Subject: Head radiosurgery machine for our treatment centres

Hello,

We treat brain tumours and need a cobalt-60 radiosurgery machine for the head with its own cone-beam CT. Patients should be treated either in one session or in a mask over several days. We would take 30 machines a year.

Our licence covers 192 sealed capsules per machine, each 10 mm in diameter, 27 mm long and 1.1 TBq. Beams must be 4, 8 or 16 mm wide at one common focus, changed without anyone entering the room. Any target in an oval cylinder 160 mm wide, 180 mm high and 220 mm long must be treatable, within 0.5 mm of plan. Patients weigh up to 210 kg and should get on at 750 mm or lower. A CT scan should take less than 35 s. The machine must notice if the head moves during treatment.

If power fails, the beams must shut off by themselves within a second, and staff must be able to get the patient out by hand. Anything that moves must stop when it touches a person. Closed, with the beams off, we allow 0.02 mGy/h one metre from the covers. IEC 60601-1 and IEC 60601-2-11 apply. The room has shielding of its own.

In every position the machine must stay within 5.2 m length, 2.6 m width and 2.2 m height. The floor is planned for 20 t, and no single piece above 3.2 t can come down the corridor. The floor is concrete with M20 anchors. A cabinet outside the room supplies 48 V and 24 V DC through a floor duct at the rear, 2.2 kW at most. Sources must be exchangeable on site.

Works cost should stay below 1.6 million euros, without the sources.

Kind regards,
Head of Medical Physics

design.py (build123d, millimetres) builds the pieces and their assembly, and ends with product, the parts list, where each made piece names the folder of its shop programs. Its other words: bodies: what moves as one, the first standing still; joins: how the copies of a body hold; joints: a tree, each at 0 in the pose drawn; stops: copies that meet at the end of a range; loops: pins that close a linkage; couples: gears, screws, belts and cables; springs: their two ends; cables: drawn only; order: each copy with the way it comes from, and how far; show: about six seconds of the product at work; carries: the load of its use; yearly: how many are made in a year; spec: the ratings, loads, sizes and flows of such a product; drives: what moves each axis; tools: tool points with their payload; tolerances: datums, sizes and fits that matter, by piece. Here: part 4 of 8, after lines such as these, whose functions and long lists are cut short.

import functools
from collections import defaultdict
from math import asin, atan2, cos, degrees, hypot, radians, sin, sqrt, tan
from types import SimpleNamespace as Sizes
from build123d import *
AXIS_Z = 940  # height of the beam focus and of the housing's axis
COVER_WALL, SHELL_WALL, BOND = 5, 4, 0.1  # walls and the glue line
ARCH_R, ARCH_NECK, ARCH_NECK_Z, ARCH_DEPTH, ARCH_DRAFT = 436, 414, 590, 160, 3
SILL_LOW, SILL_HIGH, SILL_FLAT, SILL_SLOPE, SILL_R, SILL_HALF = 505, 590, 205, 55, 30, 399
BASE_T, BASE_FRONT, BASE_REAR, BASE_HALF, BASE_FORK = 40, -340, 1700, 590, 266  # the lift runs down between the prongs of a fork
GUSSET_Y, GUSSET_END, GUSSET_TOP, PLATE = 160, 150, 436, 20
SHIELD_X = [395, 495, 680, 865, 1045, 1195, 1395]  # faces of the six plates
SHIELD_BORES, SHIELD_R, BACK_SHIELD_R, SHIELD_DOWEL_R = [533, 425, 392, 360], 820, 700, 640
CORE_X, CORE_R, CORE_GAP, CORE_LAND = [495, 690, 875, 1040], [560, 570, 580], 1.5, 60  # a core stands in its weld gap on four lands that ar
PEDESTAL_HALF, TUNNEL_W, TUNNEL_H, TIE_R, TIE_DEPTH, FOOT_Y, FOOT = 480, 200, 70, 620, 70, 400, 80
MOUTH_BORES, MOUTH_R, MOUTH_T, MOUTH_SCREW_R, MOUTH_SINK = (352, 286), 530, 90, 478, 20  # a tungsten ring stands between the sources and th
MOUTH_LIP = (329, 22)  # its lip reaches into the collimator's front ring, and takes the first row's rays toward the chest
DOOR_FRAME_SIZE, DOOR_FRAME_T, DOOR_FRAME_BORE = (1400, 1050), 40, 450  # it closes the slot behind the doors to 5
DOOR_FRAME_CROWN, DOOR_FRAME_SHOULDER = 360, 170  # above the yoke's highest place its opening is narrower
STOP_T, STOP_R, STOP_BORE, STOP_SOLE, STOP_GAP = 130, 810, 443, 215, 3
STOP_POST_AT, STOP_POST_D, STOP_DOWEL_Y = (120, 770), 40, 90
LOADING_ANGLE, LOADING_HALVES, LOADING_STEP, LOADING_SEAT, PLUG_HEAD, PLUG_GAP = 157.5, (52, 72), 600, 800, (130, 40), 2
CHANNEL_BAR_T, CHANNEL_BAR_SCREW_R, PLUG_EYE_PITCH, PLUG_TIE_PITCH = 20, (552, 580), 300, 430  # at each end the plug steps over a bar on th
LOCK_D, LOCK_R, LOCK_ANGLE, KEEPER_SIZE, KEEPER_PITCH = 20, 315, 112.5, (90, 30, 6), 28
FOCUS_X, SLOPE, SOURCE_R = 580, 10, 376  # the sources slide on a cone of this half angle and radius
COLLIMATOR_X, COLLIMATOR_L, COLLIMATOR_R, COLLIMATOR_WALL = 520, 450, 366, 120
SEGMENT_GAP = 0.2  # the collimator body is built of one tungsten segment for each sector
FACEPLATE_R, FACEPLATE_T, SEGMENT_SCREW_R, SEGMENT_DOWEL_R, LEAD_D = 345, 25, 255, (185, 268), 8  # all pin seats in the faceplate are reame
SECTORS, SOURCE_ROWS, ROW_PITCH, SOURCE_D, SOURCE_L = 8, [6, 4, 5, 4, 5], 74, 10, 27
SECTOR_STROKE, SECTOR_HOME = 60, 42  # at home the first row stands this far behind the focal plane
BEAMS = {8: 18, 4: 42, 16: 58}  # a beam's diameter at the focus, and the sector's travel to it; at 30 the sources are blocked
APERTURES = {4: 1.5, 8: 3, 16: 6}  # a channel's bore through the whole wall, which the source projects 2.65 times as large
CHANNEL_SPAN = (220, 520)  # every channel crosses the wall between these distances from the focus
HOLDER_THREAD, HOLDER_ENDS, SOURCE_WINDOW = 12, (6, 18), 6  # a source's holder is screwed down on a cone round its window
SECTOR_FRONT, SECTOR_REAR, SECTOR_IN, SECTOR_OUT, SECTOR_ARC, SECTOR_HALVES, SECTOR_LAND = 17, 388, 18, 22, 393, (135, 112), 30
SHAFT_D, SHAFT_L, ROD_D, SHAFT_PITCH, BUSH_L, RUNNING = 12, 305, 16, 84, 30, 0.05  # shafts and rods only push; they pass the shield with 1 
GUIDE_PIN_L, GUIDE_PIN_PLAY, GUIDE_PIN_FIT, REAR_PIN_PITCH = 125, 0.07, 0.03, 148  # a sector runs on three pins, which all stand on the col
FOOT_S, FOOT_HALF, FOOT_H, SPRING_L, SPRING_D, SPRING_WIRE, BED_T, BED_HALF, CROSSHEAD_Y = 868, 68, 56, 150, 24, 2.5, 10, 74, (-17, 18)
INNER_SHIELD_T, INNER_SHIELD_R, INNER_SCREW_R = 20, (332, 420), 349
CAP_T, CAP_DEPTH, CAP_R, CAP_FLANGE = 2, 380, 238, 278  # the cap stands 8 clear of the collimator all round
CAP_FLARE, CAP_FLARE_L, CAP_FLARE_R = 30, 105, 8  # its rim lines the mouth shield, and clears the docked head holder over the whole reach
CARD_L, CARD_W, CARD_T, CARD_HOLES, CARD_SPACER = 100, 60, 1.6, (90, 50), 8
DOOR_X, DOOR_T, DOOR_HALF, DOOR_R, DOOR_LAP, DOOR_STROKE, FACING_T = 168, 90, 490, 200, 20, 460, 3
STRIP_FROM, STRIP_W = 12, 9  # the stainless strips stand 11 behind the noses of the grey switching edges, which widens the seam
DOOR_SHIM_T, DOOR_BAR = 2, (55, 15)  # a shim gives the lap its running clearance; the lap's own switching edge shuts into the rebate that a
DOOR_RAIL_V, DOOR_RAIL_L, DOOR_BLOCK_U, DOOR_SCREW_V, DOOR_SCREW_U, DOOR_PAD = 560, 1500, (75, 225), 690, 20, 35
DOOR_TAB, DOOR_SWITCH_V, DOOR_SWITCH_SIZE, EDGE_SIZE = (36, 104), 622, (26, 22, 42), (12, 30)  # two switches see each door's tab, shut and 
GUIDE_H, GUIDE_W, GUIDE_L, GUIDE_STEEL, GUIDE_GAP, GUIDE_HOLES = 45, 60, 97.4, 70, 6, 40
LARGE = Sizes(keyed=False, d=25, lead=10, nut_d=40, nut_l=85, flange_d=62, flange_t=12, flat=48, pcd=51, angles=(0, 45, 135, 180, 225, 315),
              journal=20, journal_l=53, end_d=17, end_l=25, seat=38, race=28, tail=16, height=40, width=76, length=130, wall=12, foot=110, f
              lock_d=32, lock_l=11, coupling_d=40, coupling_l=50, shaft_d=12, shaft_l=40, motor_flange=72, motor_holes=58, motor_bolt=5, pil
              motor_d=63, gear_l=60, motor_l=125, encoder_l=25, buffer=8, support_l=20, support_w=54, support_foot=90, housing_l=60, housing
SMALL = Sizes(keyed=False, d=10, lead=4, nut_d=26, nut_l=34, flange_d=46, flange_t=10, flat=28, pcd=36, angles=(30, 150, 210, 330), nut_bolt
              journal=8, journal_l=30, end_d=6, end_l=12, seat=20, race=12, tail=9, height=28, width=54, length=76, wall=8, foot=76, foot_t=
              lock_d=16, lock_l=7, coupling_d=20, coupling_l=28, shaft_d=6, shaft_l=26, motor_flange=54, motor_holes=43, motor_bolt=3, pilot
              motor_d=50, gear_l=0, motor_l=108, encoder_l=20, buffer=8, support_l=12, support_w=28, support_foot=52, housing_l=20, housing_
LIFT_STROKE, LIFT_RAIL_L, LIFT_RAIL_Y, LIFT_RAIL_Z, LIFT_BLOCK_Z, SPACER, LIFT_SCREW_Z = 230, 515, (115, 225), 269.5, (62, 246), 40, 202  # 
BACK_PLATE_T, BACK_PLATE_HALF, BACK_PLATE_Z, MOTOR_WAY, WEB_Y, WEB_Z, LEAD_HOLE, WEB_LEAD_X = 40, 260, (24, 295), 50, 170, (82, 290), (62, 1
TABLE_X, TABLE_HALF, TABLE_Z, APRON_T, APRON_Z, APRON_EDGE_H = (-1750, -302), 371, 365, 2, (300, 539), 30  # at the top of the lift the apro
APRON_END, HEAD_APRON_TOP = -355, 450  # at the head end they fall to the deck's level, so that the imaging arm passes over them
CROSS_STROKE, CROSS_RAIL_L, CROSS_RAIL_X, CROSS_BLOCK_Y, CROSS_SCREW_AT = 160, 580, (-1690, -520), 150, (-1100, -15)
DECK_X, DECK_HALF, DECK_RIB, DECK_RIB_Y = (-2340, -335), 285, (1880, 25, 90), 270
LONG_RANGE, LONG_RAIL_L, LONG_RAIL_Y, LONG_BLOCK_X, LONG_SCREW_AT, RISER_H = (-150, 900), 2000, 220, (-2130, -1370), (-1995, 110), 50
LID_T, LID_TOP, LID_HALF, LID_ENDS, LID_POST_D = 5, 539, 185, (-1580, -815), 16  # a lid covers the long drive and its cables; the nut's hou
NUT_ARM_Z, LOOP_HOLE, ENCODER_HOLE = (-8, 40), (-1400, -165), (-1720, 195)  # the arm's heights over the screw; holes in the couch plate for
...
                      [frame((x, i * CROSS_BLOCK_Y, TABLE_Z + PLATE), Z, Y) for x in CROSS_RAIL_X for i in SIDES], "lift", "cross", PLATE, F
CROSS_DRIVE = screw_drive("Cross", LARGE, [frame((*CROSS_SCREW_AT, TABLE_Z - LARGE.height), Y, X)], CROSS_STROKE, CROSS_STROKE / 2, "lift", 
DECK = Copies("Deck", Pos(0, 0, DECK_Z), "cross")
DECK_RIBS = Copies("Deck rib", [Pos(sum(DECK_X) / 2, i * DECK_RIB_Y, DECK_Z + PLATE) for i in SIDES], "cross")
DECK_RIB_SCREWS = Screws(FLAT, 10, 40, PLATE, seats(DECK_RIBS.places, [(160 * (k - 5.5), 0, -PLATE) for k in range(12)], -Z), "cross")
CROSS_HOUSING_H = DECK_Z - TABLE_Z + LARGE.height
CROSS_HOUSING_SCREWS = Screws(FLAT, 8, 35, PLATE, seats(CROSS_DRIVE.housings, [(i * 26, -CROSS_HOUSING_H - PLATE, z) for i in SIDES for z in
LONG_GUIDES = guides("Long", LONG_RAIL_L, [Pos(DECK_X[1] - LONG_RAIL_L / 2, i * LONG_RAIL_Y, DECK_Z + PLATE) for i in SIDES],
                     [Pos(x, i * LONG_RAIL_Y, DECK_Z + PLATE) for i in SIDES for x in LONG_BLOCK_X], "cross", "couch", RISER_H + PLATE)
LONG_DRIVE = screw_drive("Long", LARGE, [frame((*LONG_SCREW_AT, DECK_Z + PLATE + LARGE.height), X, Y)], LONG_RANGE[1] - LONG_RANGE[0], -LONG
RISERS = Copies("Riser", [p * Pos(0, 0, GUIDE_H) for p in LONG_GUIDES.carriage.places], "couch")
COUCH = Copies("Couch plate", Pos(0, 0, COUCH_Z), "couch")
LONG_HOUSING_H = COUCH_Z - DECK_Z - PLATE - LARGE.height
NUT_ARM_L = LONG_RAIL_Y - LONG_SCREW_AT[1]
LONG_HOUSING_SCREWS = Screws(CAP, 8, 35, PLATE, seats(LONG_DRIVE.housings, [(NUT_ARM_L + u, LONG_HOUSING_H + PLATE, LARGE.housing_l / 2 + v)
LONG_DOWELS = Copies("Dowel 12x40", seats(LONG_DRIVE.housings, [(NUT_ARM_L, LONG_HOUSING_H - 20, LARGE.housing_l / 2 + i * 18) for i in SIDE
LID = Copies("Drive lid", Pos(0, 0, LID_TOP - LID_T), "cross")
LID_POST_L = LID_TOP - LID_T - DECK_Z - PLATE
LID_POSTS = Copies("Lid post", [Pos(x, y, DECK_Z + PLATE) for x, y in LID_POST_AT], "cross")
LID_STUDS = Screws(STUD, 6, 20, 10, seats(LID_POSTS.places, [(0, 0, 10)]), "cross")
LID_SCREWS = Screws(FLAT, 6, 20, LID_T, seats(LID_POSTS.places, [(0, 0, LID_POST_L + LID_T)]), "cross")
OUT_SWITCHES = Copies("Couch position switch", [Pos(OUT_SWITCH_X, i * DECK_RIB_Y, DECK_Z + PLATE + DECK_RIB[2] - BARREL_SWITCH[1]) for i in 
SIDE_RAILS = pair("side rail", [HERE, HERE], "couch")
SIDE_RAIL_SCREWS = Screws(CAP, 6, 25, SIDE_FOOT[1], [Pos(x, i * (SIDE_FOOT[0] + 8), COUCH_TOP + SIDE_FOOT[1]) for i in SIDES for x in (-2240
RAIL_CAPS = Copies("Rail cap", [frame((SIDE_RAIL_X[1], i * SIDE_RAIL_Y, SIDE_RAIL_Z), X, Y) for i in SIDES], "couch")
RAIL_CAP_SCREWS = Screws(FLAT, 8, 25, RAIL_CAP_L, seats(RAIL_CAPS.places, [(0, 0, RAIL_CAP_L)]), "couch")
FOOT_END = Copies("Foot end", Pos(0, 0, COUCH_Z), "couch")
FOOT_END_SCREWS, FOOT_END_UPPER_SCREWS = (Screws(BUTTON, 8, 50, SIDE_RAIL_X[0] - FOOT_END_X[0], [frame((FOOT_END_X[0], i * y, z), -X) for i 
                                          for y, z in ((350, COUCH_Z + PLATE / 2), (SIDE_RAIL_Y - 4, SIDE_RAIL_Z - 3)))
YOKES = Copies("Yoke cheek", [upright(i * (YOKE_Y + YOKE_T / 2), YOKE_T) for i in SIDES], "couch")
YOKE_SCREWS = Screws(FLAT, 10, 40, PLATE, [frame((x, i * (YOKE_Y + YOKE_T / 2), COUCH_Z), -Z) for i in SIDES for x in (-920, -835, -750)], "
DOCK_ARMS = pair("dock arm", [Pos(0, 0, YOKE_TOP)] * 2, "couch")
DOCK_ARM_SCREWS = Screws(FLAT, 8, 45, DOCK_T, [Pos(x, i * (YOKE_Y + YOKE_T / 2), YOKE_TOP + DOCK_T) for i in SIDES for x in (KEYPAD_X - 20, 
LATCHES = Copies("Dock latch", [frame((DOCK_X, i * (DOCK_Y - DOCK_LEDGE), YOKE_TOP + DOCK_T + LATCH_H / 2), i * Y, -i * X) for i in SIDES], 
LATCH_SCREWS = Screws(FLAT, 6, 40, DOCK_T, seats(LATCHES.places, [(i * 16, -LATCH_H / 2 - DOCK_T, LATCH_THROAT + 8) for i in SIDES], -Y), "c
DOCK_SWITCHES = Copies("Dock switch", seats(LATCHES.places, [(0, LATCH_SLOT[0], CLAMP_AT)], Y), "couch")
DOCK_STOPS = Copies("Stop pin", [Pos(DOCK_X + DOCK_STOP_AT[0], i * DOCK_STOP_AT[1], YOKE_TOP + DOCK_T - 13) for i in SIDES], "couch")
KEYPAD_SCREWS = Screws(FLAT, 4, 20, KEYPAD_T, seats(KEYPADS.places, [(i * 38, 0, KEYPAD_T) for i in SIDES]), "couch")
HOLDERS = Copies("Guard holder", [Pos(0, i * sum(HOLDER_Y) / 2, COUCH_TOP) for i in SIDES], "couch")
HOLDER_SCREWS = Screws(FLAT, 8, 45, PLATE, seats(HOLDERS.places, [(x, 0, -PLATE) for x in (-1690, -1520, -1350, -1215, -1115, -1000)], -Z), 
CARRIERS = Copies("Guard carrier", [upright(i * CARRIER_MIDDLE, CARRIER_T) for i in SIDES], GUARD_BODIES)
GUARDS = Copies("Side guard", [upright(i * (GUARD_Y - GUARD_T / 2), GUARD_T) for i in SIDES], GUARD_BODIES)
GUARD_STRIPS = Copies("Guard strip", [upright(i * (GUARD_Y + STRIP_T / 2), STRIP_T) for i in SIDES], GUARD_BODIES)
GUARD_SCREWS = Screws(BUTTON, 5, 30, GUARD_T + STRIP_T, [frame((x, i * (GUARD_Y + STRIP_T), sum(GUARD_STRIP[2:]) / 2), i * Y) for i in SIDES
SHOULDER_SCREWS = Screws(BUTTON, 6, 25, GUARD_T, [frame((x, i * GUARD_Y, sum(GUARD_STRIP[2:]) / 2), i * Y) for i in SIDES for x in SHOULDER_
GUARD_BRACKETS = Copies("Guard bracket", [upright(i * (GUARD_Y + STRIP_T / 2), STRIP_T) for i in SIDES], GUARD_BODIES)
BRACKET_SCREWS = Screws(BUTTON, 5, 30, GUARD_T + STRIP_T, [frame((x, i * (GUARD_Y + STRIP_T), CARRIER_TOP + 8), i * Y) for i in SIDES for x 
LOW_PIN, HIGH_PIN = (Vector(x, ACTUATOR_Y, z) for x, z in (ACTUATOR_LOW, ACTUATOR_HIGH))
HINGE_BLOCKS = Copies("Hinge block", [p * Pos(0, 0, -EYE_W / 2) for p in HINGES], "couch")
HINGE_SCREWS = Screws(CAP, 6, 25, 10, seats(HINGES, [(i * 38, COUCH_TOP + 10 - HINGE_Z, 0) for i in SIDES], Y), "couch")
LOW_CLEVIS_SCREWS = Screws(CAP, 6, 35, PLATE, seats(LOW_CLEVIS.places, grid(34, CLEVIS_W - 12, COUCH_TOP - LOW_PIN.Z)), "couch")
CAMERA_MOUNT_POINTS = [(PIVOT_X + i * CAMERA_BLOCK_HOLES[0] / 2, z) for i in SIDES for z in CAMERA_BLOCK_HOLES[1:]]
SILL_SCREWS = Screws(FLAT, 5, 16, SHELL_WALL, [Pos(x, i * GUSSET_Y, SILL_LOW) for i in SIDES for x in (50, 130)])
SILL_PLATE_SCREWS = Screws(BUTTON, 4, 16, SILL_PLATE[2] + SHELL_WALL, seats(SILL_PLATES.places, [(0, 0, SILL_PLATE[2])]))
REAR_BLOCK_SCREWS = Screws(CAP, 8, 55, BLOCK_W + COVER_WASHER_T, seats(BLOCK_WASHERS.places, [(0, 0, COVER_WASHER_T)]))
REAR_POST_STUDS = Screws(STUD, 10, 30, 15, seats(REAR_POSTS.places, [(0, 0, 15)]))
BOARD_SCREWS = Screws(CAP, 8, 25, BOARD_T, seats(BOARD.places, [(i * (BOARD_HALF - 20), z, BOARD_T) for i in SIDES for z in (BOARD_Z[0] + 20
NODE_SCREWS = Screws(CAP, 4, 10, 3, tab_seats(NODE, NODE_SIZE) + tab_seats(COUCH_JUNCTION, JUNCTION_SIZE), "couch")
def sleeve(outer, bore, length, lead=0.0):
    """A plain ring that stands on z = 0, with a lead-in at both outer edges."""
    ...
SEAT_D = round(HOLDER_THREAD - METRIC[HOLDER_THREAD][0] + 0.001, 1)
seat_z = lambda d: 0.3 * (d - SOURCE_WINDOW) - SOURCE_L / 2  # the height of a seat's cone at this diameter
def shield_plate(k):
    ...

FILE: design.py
def make_channel_bar():
    half = LOADING_HALVES[0] - PLUG_GAP
    with BuildPart() as bar:
        block(-half, half, SHIELD_BORES[1] + PLUG_GAP, LOADING_STEP - PLUG_GAP, 0, CHANNEL_BAR_T)
        screw_holes(bar, CHANNEL_BARS, clear=[CHANNEL_BAR_SCREWS])
    return bar.part


def make_loading_plug_nose():  # it follows the three bores, and has no joint along the sources
    first, second, third = (bore + PLUG_GAP for bore in SHIELD_BORES[1:])
    steps, outer, end = [x - CORE_X[0] for x in CORE_X[1:3]], LOADING_STEP + PLUG_GAP, CHANNEL_BAR_T + PLUG_GAP
    with BuildPart() as nose:
        with BuildSketch():
            add(outline([(outer, end), (outer, CHANNEL_L - end), (third, CHANNEL_L - end, 3), (third, steps[1], 3), (second, steps[1], 3), (second, steps[0], 3), (first, steps[0], 3), (first, end, 3)]))
        extrude(amount=2 * (LOADING_HALVES[0] - PLUG_GAP))
        screw_holes(nose, PLUG_NOSE, tapped=[PLUG_TIES])
    return nose.part


def make_loading_plug_body():
    with BuildPart() as body:
        block(LOADING_STEP + PLUG_GAP, LOADING_SEAT, PLUG_GAP, CHANNEL_L - PLUG_GAP, 0, 2 * (LOADING_HALVES[1] - PLUG_GAP))
        screw_holes(body, PLUG_BODY, clear=[PLUG_TIES])
    return body.part


def make_loading_plug_head():
    with BuildPart() as head:
        with BuildSketch():
            RectangleRounded(CHANNEL_L - 2 * PLUG_GAP, 2 * PLUG_HEAD[0], 10)
        extrude(amount=PLUG_HEAD[1])
        screw_holes(head, PLUG_LID, clear=[PLUG_SCREWS, PLUG_TIES])
        drilled(PLUG_LID, [(Pos(i * PLUG_EYE_PITCH / 2, 0, PLUG_HEAD[1]), 14, PLUG_HEAD[1] + 9, {"tap": 16, "tap_depth": PLUG_HEAD[1] + 5}) for i in SIDES])  # for the eye bolts
    return head.part


def slanted_holes(copy, lines, thickness, d, **more):
    """Holes through a plate, on lines that run along the sectors' slope."""
    starts = [copy.at.inverse() * line for line in lines]
    forward = [start if way(start).Z < 0 else start * Rot(180, 0, 0) for start in starts]
    drilled(copy, [(line * Pos(0, 0, 3 - line.position.Z / way(line).Z), d, round(thickness / cos(radians(SLOPE))) + 8, more) for line in forward])


def straight_hole(copy, place, thickness, d, **more):
    """A hole through a plate, in line with a place."""
    x, y, _ = (copy.at.inverse() * place).position
    drilled(copy, [(Pos(x, y, thickness), d, thickness + 2, more)])


def make_rear_shield():
    thickness = SHIELD_X[5] - SHIELD_X[4]
    with BuildPart() as plate:
        add(shield_plate(4))
        screw_holes(plate, SHIELD[4], clear=[TIE_RODS, RING_OUTER_SCREWS], tapped=[REAR_BLOCK_SCREWS, CHANNEL_BAR_SCREWS])
        dowel_holes(SHIELD[4], RING_OUTER_DOWELS, PIN_D, 40, far=True, tight=True)
        slanted_holes(SHIELD[4], SHAFT_LINES, thickness, SHAFT_D + 2)
        straight_hole(SHIELD[4], LOCK_ROD.at, thickness, LOCK_D - 0.2, ream=LOCK_D)
        straight_hole(SHIELD[4], CRASH_SENSOR.at, thickness, LEAD_D)
    return plate.part


def make_back_shield():
    thickness = SHIELD_X[6] - SHIELD_X[5]
    with BuildPart() as plate:
        add(shield_plate(5))
        screw_holes(plate, SHIELD[5], clear=[TIE_RODS], tapped=[FOOT_SIDE_SCREWS, DRIVE_FOOT_SCREWS, BOARD_SCREWS, REAR_POST_STUDS, KEEPER_SCREWS.share(1, 3, 2)])
        slanted_holes(SHIELD[5], SHAFT_LINES, thickness, ROD_D + 2)  # the step from 14 to 18 is the labyrinth
        straight_hole(SHIELD[5], LOCK_ROD.at, thickness, LOCK_D + 1)
        straight_hole(SHIELD[5], CRASH_SENSOR.at, thickness, LEAD_D)
        drilled(SHIELD[5], [(SHIELD[5].at.inverse() * p * Rot(180, 0, 0), 22, 14, {}) for p in RING_OUTER_SCREWS.places])
    return plate.part


def make_door_frame():
    with BuildPart() as plate:
        with BuildSketch():
            RectangleRounded(*DOOR_FRAME_SIZE, DOOR_R)
            Circle(DOOR_FRAME_BORE, mode=Mode.SUBTRACT)
            add(outline(both_sides([(DOOR_FRAME_BORE, DOOR_FRAME_SHOULDER), (DOOR_FRAME_BORE, DOOR_FRAME_BORE)], 0)))
            Circle(DOOR_FRAME_CROWN, mode=Mode.SUBTRACT)
        extrude(amount=DOOR_FRAME_T)
        screw_holes(plate, DOOR_FRAME, clear=[DOOR_FRAME_SCREWS])
    return plate.part


def make_beam_stop():  # it straddles the column's gussets, and the sill lies on it
    seat, ledge, neck = (z - SHELL_WALL - AXIS_Z for z in (SILL_LOW, SILL_HIGH, ARCH_NECK_Z))
    slope, side = SILL_FLAT + SHELL_WALL + 1, ARCH_NECK + SHELL_WALL + 2 * STOP_GAP
    with BuildPart() as stop:
        with BuildSketch():
            Circle(STOP_R)
            add(outline(both_sides([(STOP_SOLE, BASE_T - AXIS_Z), (STOP_SOLE, 0)], 0)))
            with BuildSketch(mode=Mode.SUBTRACT):
                Circle(STOP_BORE)
                add(outline(both_sides([(STOP_BORE, 0), (STOP_BORE, -STOP_BORE)], 0)), mode=Mode.SUBTRACT)
                add(outline(both_sides([(STOP_BORE, 0), (STOP_BORE, neck / 2, 500), (side, neck, 300), (side, seat, 8), (SILL_HALF + STOP_GAP, seat, 8), (SILL_HALF + STOP_GAP, ledge),
                                        (slope + SILL_RUN, ledge, SILL_R), (slope, seat, SILL_R + SHELL_WALL)], 0)))
            with Locations(*[(i * GUSSET_Y, BASE_T - AXIS_Z) for i in SIDES]):
                SlotCenterToCenter(2 * (GUSSET_TOP - BASE_T), PLATE + 2 * STOP_GAP, rotation=90, mode=Mode.SUBTRACT)
        extrude(amount=STOP_T)
        screw_holes(stop, BEAM_STOP, clear=[STOP_SCREWS], tapped=[SILL_SCREWS, SILL_PLATE_SCREWS])
        drilled(BEAM_STOP, [(frame((i * STOP_DOWEL_Y, BASE_T - AXIS_Z, STOP_T / 2), -Y), PIN_D + 1, 23, {"countersink": PIN_D + 5}) for i in SIDES])
    return stop.part


def make_beam_stop_post():
    return post(STOP_POSTS, STOP_POST_D, STOP_POST_L, STOP_SCREWS, STOP_STUDS)


def make_lock_rod():
    with BuildPart() as rod:
        add(turned([(0, 0), *pin_side(LOCK_D, LOCK_L), (0, LOCK_L)]))
        screw_holes(rod, LOCK_ROD, tapped=[KEEPER_SCREWS])
    return rod.part


def make_lock_rod_keeper():
    with BuildPart() as keeper:
        with BuildSketch(), Locations((KEEPER_PITCH, 0)):
            RectangleRounded(*KEEPER_SIZE[:2], 6)
        extrude(amount=KEEPER_SIZE[2])
        screw_holes(keeper, KEEPER, clear=[KEEPER_SCREWS])
    return keeper.part


def make_shield_foot():
    with BuildPart() as foot:
        block(0, FOOT, -60, 60, 0, FOOT)
        screw_holes(foot, FEET, clear=[FOOT_DOWN_SCREWS, FOOT_SIDE_SCREWS])
    return foot.part


# ======== Collimator and sectors
def collimator_cone(radius):
    """The solid cone that has this radius at the collimator's mouth."""
    ends = (-10, COLLIMATOR_L + 10)
    return turned([(0, ends[0]), *((radius - z * tan(radians(SLOPE)), z) for z in ends), (0, ends[1])])


def segment_wedge(length):
    """An eighth of the room round the beam axis, about y."""
    half = radians(180 / SECTORS)
    return extrude(Pos(0, SEGMENT_GAP / 2 / sin(half)) * outline([(0, 0), *both_sides([(2 * COLLIMATOR_R * tan(half), 2 * COLLIMATOR_R)], 0)]), length, mode=Mode.PRIVATE)


def segment_blank():
    with BuildPart() as blank:
        add(segment_wedge(COLLIMATOR_L))
        add(collimator_cone(COLLIMATOR_R), mode=Mode.INTERSECT)
        add(collimator_cone(COLLIMATOR_R - COLLIMATOR_WALL), mode=Mode.SUBTRACT)
        screw_holes(blank, COLLIMATOR, tapped=[screws.share(0, SECTORS) for screws in (RING_INNER_SCREWS, SEGMENT_SCREWS, INNER_SHIELD_SCREWS)])
    return blank.part


def make_collimator_segment():  # the shop has no tungsten: a heavy-alloy works sinters and grinds the segments and sinks their 72 channels
    focus = Vector(0, 0, FOCUS_X - COLLIMATOR_X)
    with BuildPart() as segment:
        add(segment_blank())
        dowel_holes(COLLIMATOR, SEGMENT_DOWELS.share(0, 2 * SECTORS), PIN_D, 40)
        dowel_slot(COLLIMATOR, SEGMENT_DOWELS.places[:2], PIN_D, 40)
        dowel_holes(COLLIMATOR, INNER_DOWELS.share(0, SECTORS), PIN_D, 40, far=True)
        for beam, travel in BEAMS.items():
            with Locations(*[frame(focus, (COLLIMATOR.at.inverse() * SLIDES[0] * Pos(point)).position - focus) for point in source_points(travel)]):
                disc(APERTURES[beam], *CHANNEL_SPAN, mode=Mode.SUBTRACT)
    return segment.part


def make_mouth_shield():  # from the same works as the collimator's segments
    length = MOUTH_T + MOUTH_LIP[1]
    with BuildPart() as segment:
        add(segment_wedge(length))
        add(turned([(MOUTH_BORES[0], 0), (MOUTH_R, 0), (MOUTH_R, MOUTH_T), (MOUTH_LIP[0], MOUTH_T), (MOUTH_LIP[0], length), (MOUTH_BORES[1], length)]), mode=Mode.INTERSECT)
        with Locations(*[frame(p, -Z) for p in two_a_segment(2 * MOUTH_SCREW_R)[:2]]):
            CounterBoreHole(METRIC[16][1] / 2, 13, MOUTH_SINK)
    return segment.part


PIN_SEAT = round(ROD_D - GUIDE_PIN_PLAY - GUIDE_PIN_FIT, 2)


def make_collimator_faceplate():
    with BuildPart() as plate:
        Cylinder(FACEPLATE_R, FACEPLATE_T, align=LOW)
        screw_holes(plate, FACEPLATE, clear=[RING_INNER_SCREWS, SEGMENT_SCREWS], tapped=[CRASH_SCREWS])
        dowel_holes(FACEPLATE, SEGMENT_DOWELS, PIN_D, 40, far=True, tight=True, depth=FACEPLATE_T + 2)
        dowel_holes(FACEPLATE, RING_INNER_DOWELS, PIN_D, 40, tight=True, depth=FACEPLATE_T + 2)
        slanted_holes(FACEPLATE, REAR_PINS.places, FACEPLATE_T, ROD_D - 0.3, ream=PIN_SEAT)
        slanted_holes(FACEPLATE, SHAFT_LINES, FACEPLATE_T, SHAFT_D + 2)
        straight_hole(FACEPLATE, LOCK_ROD.at, FACEPLATE_T, LOCK_D - 0.2, ream=LOCK_D)
        straight_hole(FACEPLATE, CRASH_SENSOR.at, FACEPLATE_T, LEAD_D)
    return plate.part


def make_inner_shield():  # it ties the segments' front ends together and carries the front guide pins
    with BuildPart() as ring:
        with BuildSketch():
            Circle(INNER_SHIELD_R[1])
            Circle(INNER_SHIELD_R[0], mode=Mode.SUBTRACT)
        extrude(amount=INNER_SHIELD_T)
        screw_holes(ring, INNER_SHIELD, clear=[INNER_SHIELD_SCREWS])
        dowel_holes(INNER_SHIELD, INNER_DOWELS, PIN_D, 40, tight=True)
        slanted_holes(INNER_SHIELD, GUIDE_PINS.places, INNER_SHIELD_T, ROD_D - 0.3, ream=PIN_SEAT)
    return ring.part


def cap_profile(wall):
    """The collision cap's inside from the middle of its floor to the rim, or the line that lies a wall further out."""
    shift, floor_r = wall * tan(radians(45 - SLOPE / 2)), CAP_R - (CAP_DEPTH - CAP_T) * tan(radians(SLOPE))
    flare = radians(CAP_FLARE)
    return [(0, CAP_T - wall), (floor_r + shift, CAP_T - wall, 30 + wall), (CAP_R + shift, CAP_DEPTH - wall, 6 - wall), (CAP_FLANGE + wall * tan(radians(45 - CAP_FLARE / 2)), CAP_DEPTH - wall, CAP_FLARE_R + wall),
            (CAP_FLANGE + CAP_FLARE_L * tan(flare) + wall * cos(flare), CAP_DEPTH + CAP_FLARE_L - wall * sin(flare))]

def make_collision_cap():  # it hangs on the collision sensor alone, and tips it at a touch of 13 to 65 N on its rim
    with BuildPart() as cap:
        add(turned([*cap_profile(0), *reversed(cap_profile(CAP_T))]))
        screw_holes(cap, COLLISION_CAP, clear=[COLLISION_CAP_SCREWS])
    return cap.part


SECTOR_PLAN = both_sides([(SECTOR_HALVES[0], -SECTOR_FRONT), (SECTOR_HALVES[1], -SECTOR_REAR)], 0)


def make_sector():
    with BuildPart() as sector:
        with BuildSketch(Plane.XY.offset(-SECTOR_REAR)):
            with Locations((0, SECTOR_ARC)):
                Circle(SECTOR_ARC + SECTOR_OUT)
                Circle(SECTOR_ARC - SECTOR_IN, mode=Mode.SUBTRACT)
        extrude(amount=SECTOR_REAR - SECTOR_FRONT)
        extrude(Plane.XZ * outline(SECTOR_PLAN), 60, both=True, mode=Mode.INTERSECT)
        block(-200, 200, SECTOR_LAND, 60, -SECTOR_REAR, 0, Mode.SUBTRACT)  # it lies on these lands while its outside is milled
        stud_holes(sector, SECTOR, SHAFT_STUDS, 12)
        mouths = [SECTOR.at.inverse() * bush * Pos(0, 0, BUSH_L) for bushes in (NOSE_BUSHES, HEEL_BUSHES) for bush in bushes.share(0, SECTORS).places]
        drilled(SECTOR, [(mouth, 19.7, BUSH_L + 2, {"ream": 20}) for mouth in mouths])
        drilled(SECTOR, [(mouth, ROD_D + 1, BUSH_L + SECTOR_STROKE + 5, {}) for mouth in mouths])  # room for the guide pins
        above = 30
        drilled(SECTOR, [(seat * Pos(0, 0, above), SEAT_D, round(above - seat_z(SEAT_D), 2), {"tap": HOLDER_THREAD, "tap_depth": above - HOLDER_ENDS[0] + 3}) for seat in SOURCE_SEATS])
        drilled(SECTOR, [(seat * Pos(0, 0, above), SOURCE_WINDOW, 2 * above, {}) for seat in SOURCE_SEATS])
    return sector.part


def make_sector_shaft():
    with BuildPart() as shaft:
        disc(SHAFT_D, 0, SHAFT_L)
        screw_holes(shaft, SHAFTS, tapped=[SHAFT_STUDS])
        stud_holes(shaft, SHAFTS, ROD_STUDS, 12)
    return shaft.part


def pin_side(d, length, play=RUNNING):
    """A ground pin's side, with a lead-in at its foot."""
    r = (d - play) / 2
    return [(r - 0.4, 0), (r, 2), (r, length)]


def make_guide_pin():
    with BuildPart() as pin:
        add(turned([(0, 0), *pin_side(ROD_D, GUIDE_PIN_L, GUIDE_PIN_PLAY), (0, GUIDE_PIN_L)]))
    return pin.part


def make_drive_rod():
    with BuildPart() as rod:
        disc(ROD_D - RUNNING, 0, ROD_L)
        screw_holes(rod, RODS, tapped=[ROD_STUDS, ROD_SCREWS])
        drilled(RODS, [(frame((ROD_D / 2, 0, 40), X), 5, ROD_D + 1, {})])  # a tommy bar unscrews rod and shaft from the sector
    return rod.part


FOOT_T = FOOT_S - shield_s(6)


def make_sector_drive_foot():
    lean = FOOT_H / 2 * tan(radians(SLOPE))
    with BuildPart() as foot:
        with BuildSketch(Plane.YZ):
            add(outline([(-FOOT_H / 2, 0), (FOOT_H / 2, 0), (FOOT_H / 2, FOOT_T - lean), (-FOOT_H / 2, FOOT_T + lean)]))
        extrude(amount=FOOT_HALF, both=True)
        screw_holes(foot, DRIVE_FEET, clear=[DRIVE_FOOT_SCREWS], tapped=[BED_SCREWS], depth=60)
        drilled(DRIVE_FEET, [(frame((i * SHAFT_PITCH / 2, 0, 0), -Z), 19.7, 48, {"ream": 20}) for i in SIDES])
    return foot.part


def make_sector_drive_bed():
    with BuildPart() as bed:
        with BuildSketch():
            add(outline(both_sides([(SMALL.foot / 2 + 4, -SMALL.length, 4), (BED_HALF, 0, 10), (BED_HALF, BED_L, 4)], 0)))
        extrude(amount=BED_T)
        screw_holes(bed, BEDS, clear=[BED_SCREWS], tapped=[SECTOR_DRIVE.bracket_screws, SECTOR_DRIVE.support_screws, CARD_SCREWS, SENSOR_SCREWS])
    return bed.part


def nut_housing(drive, low, high, clear=(), tapped=()):
    """The block that takes a ball nut. Its bore is H7, and the nut's flange is its shoulder."""
    s = drive.s
    with BuildPart() as housing:
        block(-s.housing_half, s.housing_half, low, high, 0, s.housing_l)
        disc(s.nut_d, 0, s.housing_l, mode=Mode.SUBTRACT)
        chamfer(housing.edges().filter_by(GeomType.CIRCLE).sort_by(Axis.Z)[0], 0.5)
        screw_holes(housing, drive.housing, clear=clear, tapped=[drive.nut_screws, *tapped])
    return housing.part


def make_crosshead():
    with BuildPart() as head:
        add(nut_housing(SECTOR_DRIVE, *CROSSHEAD_Y, [ROD_SCREWS], [SECTOR_DRIVE.head_screws]))
        drilled(SECTOR_DRIVE.housing, [(SECTOR_DRIVE.housing.at.inverse() * PULL_KNOBS.at, 6.8, 25, {"tap": 8, "tap_depth": 22.5})])
    return head.part


def make_return_spring():
    return sleeve(SPRING_D, SPRING_D - 2 * SPRING_WIRE, SPRING_L)


def make_servo_card():
    with BuildPart() as card:
        with BuildSketch():
            Rectangle(CARD_L, CARD_W)
            with GridLocations(*CARD_HOLES, 2, 2):
                Circle(1.6, mode=Mode.SUBTRACT)
        extrude(amount=CARD_T)
    return card.part


# ======== Doors
def door_outline(edge, inset=0):
    return outline(both_sides([(edge, DOOR_HALF - inset), (DOOR_HALF - inset, DOOR_HALF - inset, DOOR_R - inset)]))


def make_door_slab():
    with BuildPart() as door:
        with BuildSketch():
            add(door_outline(1 + EDGE_SIZE[0]))
        extrude(amount=DOOR_T)
        screw_holes(door, DOOR_SLABS, tapped=[DOOR_SLAB_SCREWS])
    return door.part


def door_back(k, edge):
    """The rear half of a door, which laps the other door's seam and carries the guide carriages and the nut."""
    reach, tab = DOOR_RAIL_V + 50, DOOR_SCREW_V - LARGE.housing_half
    with BuildPart() as door:
        with BuildSketch():
            add(door_outline(edge))
            add(outline(both_sides([(edge, reach), (DOOR_BLOCK_U[1] + 65, reach, 30)])))
            add(outline([(DOOR_TAB[0], 0), (DOOR_TAB[0], tab), (DOOR_TAB[1], tab), (DOOR_TAB[1], 0)]))
        extrude(amount=DOOR_T)
        screw_holes(door, DOOR_BACKS[k], clear=[DOOR_SLAB_SCREWS, DOOR_GUIDES.carriage_screws], tapped=[DOOR_HOUSING_SCREWS])
    return door.part


def make_far_door_back():
    return door_back(0, 1 - DOOR_LAP)


def make_near_door_back():
    with BuildPart() as door:
        add(door_back(1, 1 + DOOR_LAP + DOOR_BAR[1]))
        screw_holes(door, DOOR_BACKS[1], tapped=[REBATE_BAR_SCREWS])
    return door.part


def make_door_rebate_bar():
    with BuildPart() as bar:
        Box(2 * DOOR_HALF, *DOOR_BAR, align=LOW)
        screw_holes(bar, REBATE_BAR, clear=[REBATE_BAR_SCREWS])
    return bar.part


def make_door_shim():
    with BuildPart() as shim:
        with BuildSketch():
            add(door_outline(DOOR_LAP + 3, 2))
        extrude(amount=DOOR_SHIM_T)
        screw_holes(shim, DOOR_SHIMS, clear=[DOOR_SLAB_SCREWS])
    return shim.part


def make_door_facing():
    with BuildPart() as facing:
        with BuildSketch():
            add(door_outline(STRIP_FROM + STRIP_W + 0.5, 2))
        extrude(amount=FACING_T)
    return facing.part


def make_door_strip():
    with BuildPart() as strip:
        block(STRIP_FROM, STRIP_FROM + STRIP_W, 2 - DOOR_HALF, DOOR_HALF - 2, 0, FACING_T)
    return strip.part


def make_door_nut_housing():
    return nut_housing(DOOR_DRIVE, -28, 45, clear=[DOOR_HOUSING_SCREWS])


def make_bracket_pad():
    with BuildPart() as pad:
        block(-LARGE.foot / 2, LARGE.foot / 2, -DOOR_PAD, 0, -LARGE.length, 0)
        screw_holes(pad, BRACKET_PADS, clear=[DOOR_DRIVE.bracket_screws])
    return pad.part


def make_support_pad():
    with BuildPart() as pad:
        block(-LARGE.support_foot / 2, LARGE.support_foot / 2, -DOOR_PAD, 0, 0, LARGE.support_l)
        screw_holes(pad, SUPPORT_PADS, clear=[DOOR_DRIVE.support_screws])
    return pad.part


def make_rail_spacer():
    with BuildPart() as spacer:
        Box(LIFT_RAIL_L, SPACER, SPACER, align=LOW)
        screw_holes(spacer, RAIL_SPACERS, clear=[LIFT_GUIDES.rail_screws])
    return spacer.part


def make_lift_back_plate():
    with BuildPart() as plate:
        with BuildSketch():
            add(outline(both_sides([(MOTOR_WAY, WEB_Z[0] - 5, 10), (MOTOR_WAY, BACK_PLATE_Z[0], 10), *((BACK_PLATE_HALF, z, 10) for z in BACK_PLATE_Z)], 0)))  # it straddles the lift motor
            with Locations(LEAD_HOLE):
                Circle(25, mode=Mode.SUBTRACT)  # for the encoder's lead
        extrude(amount=BACK_PLATE_T)
        screw_holes(plate, BACK_PLATE, clear=[LIFT_GUIDES.carriage_screws, LIFT_HOUSING_SCREWS])
        dowel_holes(BACK_PLATE, LIFT_DOWELS, PIN_D, 40, far=True, tight=True, depth=BACK_PLATE_T + 2)
    return plate.part


def make_lift_web():
    back, (low, high) = LIFT_FACE - BACK_PLATE_T, WEB_Z
    with BuildPart() as web:
        with BuildSketch():
            add(outline([(back, low), (back, high), (TABLE_X[1] - 5, high, 20), (TABLE_X[1] - 5, TABLE_Z), (TABLE_X[0], TABLE_Z), (TABLE_X[0], TABLE_Z - 60, 20), (-780, low, 300)]))
            with Locations((CROSS_SCREW_AT[0], TABLE_Z)):
                RectangleRounded(150, 180, 25, mode=Mode.SUBTRACT)  # the cross drive passes here
            with Locations((-560, 220), (-830, 230)):
                Circle(60, mode=Mode.SUBTRACT)
            with Locations((WEB_LEAD_X, LEAD_HOLE[1])):
                Circle(20, mode=Mode.SUBTRACT)
        extrude(amount=PLATE)
        screw_holes(web, WEBS, tapped=[TABLE_SCREWS])
    return web.part


def make_lift_nut_housing():
    with BuildPart() as housing:
        add(nut_housing(LIFT_DRIVE, -28, LIFT_HOUSING_H, tapped=[LIFT_HOUSING_SCREWS, LIFT_DRIVE.head_screws]))
        dowel_holes(LIFT_DRIVE.housing, LIFT_DOWELS, PIN_D, 40, depth=21.5)
    return housing.part


def make_lift_table():
    x, y = CROSS_SCREW_AT
    with BuildPart() as table:
        with BuildSketch():
            add(outline(both_sides([(end, TABLE_HALF, 10) for end in TABLE_X])))
            with Locations((x, y + CROSS_DRIVE.thread / 2 - 3)):
                RectangleRounded(2 * LARGE.housing_half + 4, CROSS_DRIVE.thread - 22, 3, mode=Mode.SUBTRACT)
            with Locations(*[(at, y) for at in (-1410, -790) for y in (-270, 0, 270)]):
                RectangleRounded(340, 120, 40, mode=Mode.SUBTRACT)
        extrude(amount=PLATE)
        screw_holes(table, TABLE, clear=[TABLE_SCREWS], tapped=[CROSS_GUIDES.rail_screws, CROSS_DRIVE.bracket_screws, CROSS_DRIVE.support_screws, APRON_SCREWS, HEAD_APRON_SCREWS])
    return table.part


def make_lift_apron():
    (foot, head), low, high = TABLE_X, APRON_Z[0], APRON_Z[1] - SAFETY_STRIP_T
    with BuildPart() as apron:
        with BuildSketch():
            add(outline([(foot, low, 10), (head, low, 2), (head, HEAD_APRON_TOP, 2), (APRON_END, high, 2), (foot, high, 10)]))
        extrude(amount=APRON_T)
        screw_holes(apron, APRONS, clear=[APRON_SCREWS])
    return apron.part


def make_head_apron():  # a smooth wall passes the deck cover's edge, so that no slot opens under deck or table as they rise
    with BuildPart() as apron:
        with BuildSketch():
            add(outline(both_sides([(TABLE_HALF + APRON_T, z, 4) for z in (APRON_Z[0], HEAD_APRON_TOP)], 0)))
        extrude(amount=APRON_T)
        screw_holes(apron, HEAD_APRON, clear=[HEAD_APRON_SCREWS])
    return apron.part


def make_cross_nut_housing():
    return nut_housing(CROSS_DRIVE, -CROSS_HOUSING_H, 28, tapped=[CROSS_HOUSING_SCREWS, CROSS_DRIVE.head_screws])


def make_deck():
    with BuildPart() as deck:
        with BuildSketch():
            add(outline(both_sides([(end, DECK_HALF, 10) for end in DECK_X])))
            with Locations((-1950, -80)):
                RectangleRounded(160, 120, 30, mode=Mode.SUBTRACT)  # cable way
        extrude(amount=PLATE)
        screw_holes(deck, DECK, clear=[CROSS_GUIDES.carriage_screws, CROSS_HOUSING_SCREWS, DECK_RIB_SCREWS], tapped=[LONG_GUIDES.rail_screws, LONG_DRIVE.bracket_screws, LONG_DRIVE.support_screws, LID_STUDS])
        for switch in OUT_SWITCHES.places:
            straight_hole(DECK, switch, PLATE, BARREL_SWITCH[0] + 0.2)  # for its lead
    return deck.part


def rib(copy, size, screws):
    with BuildPart() as bar:
        Box(*size, align=LOW)
        screw_holes(bar, copy, tapped=[screws])
    return bar.part


def make_deck_rib():
    with BuildPart() as bar:
        add(rib(DECK_RIBS, DECK_RIB, DECK_RIB_SCREWS))
        straight_hole(DECK_RIBS, OUT_SWITCHES.at, DECK_RIB[2], BARREL_SWITCH[0] + 0.2)
    return bar.part


def long_housing_outline():
    half, (under, over), (inner, outer) = LARGE.housing_half, NUT_ARM_Z, (NUT_ARM_L + i * GUIDE_W / 2 for i in SIDES)
    return outline([(-half, -28), (half, -28), (half, under, 9), (outer, under), (outer, LONG_HOUSING_H), (inner, LONG_HOUSING_H), (inner, over, 9), (-half, over)])


def make_long_nut_housing():
    with BuildPart() as housing:
        extrude(long_housing_outline(), LARGE.housing_l, dir=Z)
        disc(LARGE.nut_d, 0, LARGE.housing_l, mode=Mode.SUBTRACT)
        chamfer(housing.edges().filter_by(GeomType.CIRCLE).group_by(Axis.Z)[0].sort_by(SortBy.RADIUS)[-1], 0.5)
        screw_holes(housing, LONG_DRIVE.housing, tapped=[LONG_DRIVE.nut_screws, LONG_HOUSING_SCREWS, LONG_DRIVE.head_screws])
        dowel_holes(LONG_DRIVE.housing, LONG_DOWELS, PIN_D, 40, tight=True)
    return housing.part


def make_lid_post():
    return post(LID_POSTS, LID_POST_D, LID_POST_L, LID_SCREWS, LID_STUDS)


def make_drive_lid():  # on the near side it ends before the mattress actuator's way
    foot, (short, long) = DECK_X[0], LID_ENDS
    with BuildPart() as lid:
        with BuildSketch():
            add(outline([(x, y, 10) for x, y in ((foot, -LID_HALF), (short, -LID_HALF), (short, 0), (long, 0), (long, LID_HALF), (foot, LID_HALF))]))
        extrude(amount=LID_T)
        screw_holes(lid, LID, clear=[LID_SCREWS])
    return lid.part


def make_riser():
    with BuildPart() as riser:
        Box(GUIDE_STEEL, GUIDE_W, RISER_H, align=LOW)
        screw_holes(riser, RISERS, clear=[LONG_GUIDES.carriage_screws])
    return riser.part


def make_couch_plate():
    edge = SIDE_WEB[0] - 1
    with BuildPart() as plate:
        with BuildSketch():
            add(outline(both_sides([(-2300, FOOT_END_FLAT, 15), (SIDE_RAIL_X[0], FOOT_END_FLAT), (SIDE_RAIL_X[0], edge), (SIDE_RAIL_X[1], edge), (YOKE_X[0], YOKE_Y + YOKE_T),
                                    (YOKE_X[1], YOKE_Y + YOKE_T), (YOKE_X[1], 270, 20), (-860, 200, 60)])))
            with Locations(((LOW_PIN.X + HIGH_PIN.X) / 2 + 30, ACTUATOR_Y - 15)):
                RectangleRounded(210, 154, 10, mode=Mode.SUBTRACT)  # the actuator leans through here
            with Locations((-1750, -90)):
                RectangleRounded(220, 240, 40, mode=Mode.SUBTRACT)
            with Locations(*[(STRIP_LEAD_AT[0], i * STRIP_LEAD_AT[1]) for i in SIDES]):
                Circle(12, mode=Mode.SUBTRACT)
            with Locations(LOOP_HOLE):
                Circle(17, mode=Mode.SUBTRACT)
            with Locations(ENCODER_HOLE):
                Circle(10, mode=Mode.SUBTRACT)
        extrude(amount=PLATE)
        dowel_holes(COUCH, LONG_DOWELS, PIN_D, 40, far=True)
        screw_holes(plate, COUCH, clear=[LONG_GUIDES.carriage_screws, LONG_HOUSING_SCREWS, YOKE_SCREWS, HOLDER_SCREWS, LOW_CLEVIS_SCREWS], tapped=[SIDE_RAIL_SCREWS, HINGE_SCREWS, FOOT_END_SCREWS, NODE_SCREWS])
    return plate.part

# ======== Couch top
def side_rail_section(side):
    """In y and z: a round hand rail on a web, with a foot that lies on the couch plate."""
    with BuildSketch() as section:
        with Locations((side * SIDE_RAIL_Y, SIDE_RAIL_Z)):
            Circle(SIDE_RAIL_R)
        add(outline([(side * y, z) for y, z in ((SIDE_WEB[0], COUCH_Z), (SIDE_WEB[1], COUCH_Z), (SIDE_WEB[1], SIDE_RAIL_Z), (SIDE_WEB[0], SIDE_RAIL_Z), (SIDE_WEB[0], COUCH_TOP + SIDE_FOOT[1]),
                                                (SIDE_FOOT[0], COUCH_TOP + SIDE_FOOT[1]), (SIDE_FOOT[0], COUCH_TOP), (SIDE_WEB[0], COUCH_TOP))]))
        with Locations(*[(side * SIDE_WEB[1], z) for z in RAIL_FLUTES]):
            Rectangle(2 * RAIL_FLUTE[0], RAIL_FLUTE[1], mode=Mode.SUBTRACT)
    return section.sketch


def side_rail(k):
    side, copy = SIDES[k], SIDE_RAILS[k]
    on_web = lambda x, z: frame((x, side * SIDE_WEB[1], z), side * Y)
    with BuildPart() as rail:
        extrude(Plane.YZ.offset(SIDE_RAIL_X[0]) * side_rail_section(side), SIDE_RAIL_X[1] - SIDE_RAIL_X[0], dir=X)
        screw_holes(rail, copy, clear=[SIDE_RAIL_SCREWS], tapped=[RAIL_CAP_SCREWS, FOOT_END_UPPER_SCREWS])
        drilled(copy, [(on_web(x, z), d, 12, {}) for x, z, d in RAIL_HOLES] + [(on_web(x, z), 5, 15, {"tap": 6, "tap_depth": 13}) for x, z in CAMERA_MOUNT_POINTS])
    return rail.part


def make_near_side_rail():
    return side_rail(0)


def make_far_side_rail():
    return side_rail(1)


def make_rail_cap():
    with BuildPart() as cap:
        Cylinder(SIDE_RAIL_R, RAIL_CAP_L, align=LOW)
        fillet(cap.edges().sort_by(Axis.Z)[-1], RAIL_CAP_EDGE)
        screw_holes(cap, RAIL_CAPS, clear=[RAIL_CAP_SCREWS])
    return cap.part


def make_rail_end_plate():
    with BuildPart() as plate:
        block(SIDE_WEB[0] - sum(SIDE_WEB) / 2, SIDE_WEB[1] - sum(SIDE_WEB) / 2, 0, SIDE_RAIL_Z - SIDE_RAIL_R - COUCH_Z, 0, RAIL_END_T)
    return plate.part


def make_rail_band():
    with BuildPart() as band:
        with BuildSketch(Plane.XZ.rotated((0, 0, 90 - RAIL_BAND_WRAP / 2))):
            with Locations((SIDE_RAIL_R + BOND, 0)):
                Rectangle(RAIL_BAND_T, RAIL_BAND_W, align=Align.MIN)
        revolve(axis=Axis.Z, revolution_arc=RAIL_BAND_WRAP)
    return band.part


FOOT_END_H = SIDE_RAIL_Z + SIDE_RAIL_R - COUCH_Z


def make_foot_end():
    (corner, crown), back, half = FOOT_END_X, SIDE_RAIL_X[0], SIDE_RAIL_Y + SIDE_RAIL_R
    with BuildPart() as end:
        with BuildSketch() as plan:
            with BuildLine():
                Polyline((corner, FOOT_END_FLAT), (corner, half), (back, half), (back, FOOT_END_FLAT))
                ThreePointArc((back, FOOT_END_FLAT), (crown + FOOT_END_T, 0), (back, -FOOT_END_FLAT))
                Polyline((back, -FOOT_END_FLAT), (back, -half), (corner, -half), (corner, -FOOT_END_FLAT))
                ThreePointArc((corner, -FOOT_END_FLAT), (crown, 0), (corner, FOOT_END_FLAT))
            make_face()
            fillet([v for v in plan.vertices() if abs(v.X - corner) < 0.1 and abs(v.Y) > half - 1], 12)
            fillet([v for v in plan.vertices() if abs(abs(v.Y) - FOOT_END_FLAT) < 0.1], 30)
        extrude(amount=FOOT_END_H)
        fillet(end.edges().group_by(Axis.Z)[-1], FOOT_END_R)
        screw_holes(end, FOOT_END, clear=[FOOT_END_SCREWS, FOOT_END_UPPER_SCREWS])
    return end.part


def yoke_outline():
    start, toe, inner, outer = YOKE_X
    return outline([(start, COUCH_TOP), (toe + 45, COUCH_TOP, 70), (outer - 22, 720, 260), (outer, YOKE_TOP), (inner, YOKE_TOP), (YOKE_HEEL, YOKE_BAND, 30), (start, YOKE_BAND)])


def yoke_groove():
    """The middle line of the groove that follows the yoke's inner edge."""
    (start, _, inner, _), inset = YOKE_X, YOKE_GROOVE[0]
    lean = atan2(inner - YOKE_HEEL, YOKE_TOP - YOKE_BAND)
    knee = Vector(YOKE_HEEL + inset * tan(radians(45) - lean / 2), YOKE_BAND - inset)
    return [Vector(start + 10, knee.Y), knee, knee + Vector(tan(lean), 1) * (YOKE_TOP - 10 - knee.Y)]


def make_yoke_cheek():
    (_, width, depth), line = YOKE_GROOVE, yoke_groove()
    with BuildPart() as cheek:
        with BuildSketch():
            add(yoke_outline())
        extrude(amount=YOKE_T)
        chamfer(cheek.edges().filter_by(Plane.XY), YOKE_EDGE)
        with BuildSketch(Plane.XY, Plane.XY.offset(YOKE_T - depth)):
            for a, b in zip(line, line[1:]):
                SlotCenterPoint((a + b) / 2, b, width)
        extrude(amount=depth, mode=Mode.SUBTRACT)
        screw_holes(cheek, YOKES, tapped=[YOKE_SCREWS, DOCK_ARM_SCREWS])
        drilled(YOKES, [(frame((GUARD_PIN_X[2], YOKE_BAND, YOKE_T / 2), Y), PIN_D + 0.5, GUARD_SOCKET + 2, {"countersink": PIN_D + 2})])
    return cheek.part


def dock_arm(k):
    _, _, inner, outer = YOKE_X
    tip, edge = DOCK_X + LATCH_L / 2, YOKE_Y + YOKE_T
    with BuildPart() as arm:
        with BuildSketch():
            add(outline([(x, SIDES[k] * y, r) for x, y, r in ((inner, edge, 4), (outer, edge, 4), (outer + 4, DOCK_Y + YOKE_T + 12, 40), (tip - 70, DOCK_Y + YOKE_T, 200), (tip, DOCK_Y + YOKE_T, 4),
                                                             (tip, DOCK_Y - DOCK_LEDGE, 4), (tip - 70, DOCK_Y - DOCK_LEDGE, 200), (outer - 45, DOCK_Y, 70), (outer - 68, YOKE_Y - 22, 30), (inner, YOKE_Y, 4))]))
        extrude(amount=DOCK_T)
        chamfer(arm.edges().group_by(Axis.Z)[-1], YOKE_EDGE)
        screw_holes(arm, DOCK_ARMS[k], clear=[DOCK_ARM_SCREWS, LATCH_SCREWS], tapped=[KEYPAD_SCREWS])
        drilled(DOCK_ARMS[k], [(frame((KEYPAD_X, SIDES[k] * edge, DOCK_T / 2), SIDES[k] * Y), 8, KEYPAD_LEAD, {}), (frame((KEYPAD_X, SIDES[k] * (edge - KEYPAD_LEAD), 0), -Z), 10, DOCK_T / 2 + 4, {})])  # the keypad's leads
        straight_hole(DOCK_ARMS[k], DOCK_SWITCHES.places[k], DOCK_T, DOCK_SWITCH[0] + 1)
        drilled(DOCK_ARMS[k], [(DOCK_ARMS[k].at.inverse() * DOCK_STOPS.places[k] * Pos(0, 0, 13), 7.8, 16, {"ream": 7.98})])
    return arm.part


def make_near_dock_arm():
    return dock_arm(0)


def make_far_dock_arm():
    return dock_arm(1)


def make_dock_latch():
    half, lean = LATCH_H / 2, LATCH_H / 2 * tan(radians(LATCH_SLANT))
    with BuildPart() as latch:
        with BuildSketch(Plane.YZ):
            add(outline([(-half, 0), (half, 0), (half, LATCH_T - lean), (-half, LATCH_T + lean)]))
        extrude(amount=LATCH_L / 2, both=True)
        block(-LATCH_L, LATCH_L, *LATCH_SLOT, 0, LATCH_THROAT, Mode.SUBTRACT)
        fillet([e for e in latch.edges().filter_by(Axis.X) if abs(e.center().Z - LATCH_THROAT) < 0.01], LATCH_R)
        screw_holes(latch, LATCHES, tapped=[LATCH_SCREWS])
        jaws = ((1, half - LATCH_SLOT[1], 8, 6.8), (-1, half + LATCH_SLOT[0], DOCK_SWITCH[0], 8.5))  # the clamp screw above, the switch below
        drilled(LATCHES, [(frame((0, i * half, CLAMP_AT), i * Y), core, jaw + 7, {"tap": d, "tap_depth": jaw + 4}) for i, jaw, d, core in jaws])
    return latch.part


def make_guard_holder():
    half, height = (HOLDER_Y[1] - HOLDER_Y[0]) / 2, YOKE_BAND - COUCH_TOP
    with BuildPart() as holder:
        block(GUARD_X[0], YOKE_X[0] - 4, -half, half, 0, height)
        screw_holes(holder, HOLDERS, tapped=[HOLDER_SCREWS])
        drilled(HOLDERS, [(Pos(x, 0, height), PIN_D + 0.2, GUARD_SOCKET + 2, {"countersink": PIN_D + 2}) for x in GUARD_PIN_X[:2]])
    return holder.part


def make_guard_carrier():
    with BuildPart() as carrier:
        with BuildSketch():
            add(outline([(GUARD_X[0], YOKE_BAND), (GUARD_HEEL, YOKE_BAND, 20), (CARRIER_END, CARRIER_TOP, 6), (HANDLE_X[1], CARRIER_TOP), (HANDLE_X[1], CARRIER_TOP + 20, 6),
                         (HANDLE_X[0], CARRIER_TOP + 20, 6), (HANDLE_X[0], CARRIER_TOP), (GUARD_X[0], CARRIER_TOP, 6)]))
        extrude(amount=CARRIER_T)
        screw_holes(carrier, CARRIERS, tapped=[GUARD_SCREWS, BRACKET_SCREWS, SHOULDER_SCREWS])
        drilled(CARRIERS, [(frame((x, YOKE_BAND, CARRIER_T / 2), -Y), PIN_D - 0.2, GUARD_PIN_L - GUARD_SOCKET + 2, {"ream": PIN_D - 0.02}) for x in GUARD_PIN_X])
    return carrier.part


def handle_window():
    (front, rear), bar = HANDLE_X, HANDLE_BAR
    return outline([(front + bar + 12, HANDLE_Z + bar - 4, 5), (rear - bar - 10, HANDLE_Z + bar, 5), (rear - bar - 6, GUARD_TOP[3][1] - bar + 2, 5), (front + bar, GUARD_TOP[2][1] - bar + 5, 5)])


def make_side_guard():
    nose, *top, tail = GUARD_TOP
    with BuildPart() as guard:
        with BuildSketch():
            add(outline([(GUARD_X[0], GUARD_BOTTOM), (GUARD_HEEL, GUARD_BOTTOM, 20), (tail[0] - 2, tail[1], 6), *[(*p, 400) for p in reversed(top)], (GUARD_X[0], nose[1] - 3, 45)]))
            add(handle_window(), mode=Mode.SUBTRACT)
            add(outline([(NOTCH_X[0], 790, 4), (NOTCH_X[2], 790, 4), (NOTCH_X[2], 880), (NOTCH_X[1], 880), (NOTCH_X[1], 826)]), mode=Mode.SUBTRACT)  # holds a tube or lead
        extrude(amount=GUARD_T)
        screw_holes(guard, GUARDS, clear=[GUARD_SCREWS, BRACKET_SCREWS, SHOULDER_SCREWS])
    return guard.part


def make_guard_handle():
    with BuildPart() as handle:
        with BuildSketch():
            add(outline([(HANDLE_X[0], HANDLE_Z, 5), (HANDLE_X[1], HANDLE_Z, 5), (HANDLE_X[1], GUARD_TOP[3][1] + 2, 5), (HANDLE_X[0], GUARD_TOP[2][1] + 2, 5)]))
            add(handle_window(), mode=Mode.SUBTRACT)
        extrude(amount=HANDLE_T)
    return handle.part


def strip_piece(copy, x0, x1, z0, z1, screws):
    with BuildPart() as strip:
        with BuildSketch():
            add(outline([(x0, z0, 4), (x1, z0, 4), (x1, z1, 4), (x0, z1, 4)]))
        extrude(amount=STRIP_T)
        screw_holes(strip, copy, clear=[screws])
    return strip.part


def make_guard_strip():
    return strip_piece(GUARD_STRIPS, *GUARD_STRIP, GUARD_SCREWS)


def make_guard_bracket():
    return strip_piece(GUARD_BRACKETS, *HANDLE_X, GUARD_STRIP[3] + 2, HANDLE_Z - 1, BRACKET_SCREWS)


def make_hinge_block():
    floor = COUCH_TOP - HINGE_Z
    with BuildPart() as hinge:
        with BuildSketch():
            add(outline(both_sides([(48, floor), (48, floor + 10), (20, floor + 10, 10), (12, 14, 10)], 0)))
        extrude(amount=EYE_W)
        screw_holes(hinge, HINGE_BLOCKS, clear=[HINGE_SCREWS])
        drilled(HINGE_BLOCKS, [(Pos(0, 0, EYE_W), NEEDLE_D - 0.3, EYE_W + 2, {"ream": NEEDLE_D - 0.04})])
    return hinge.part
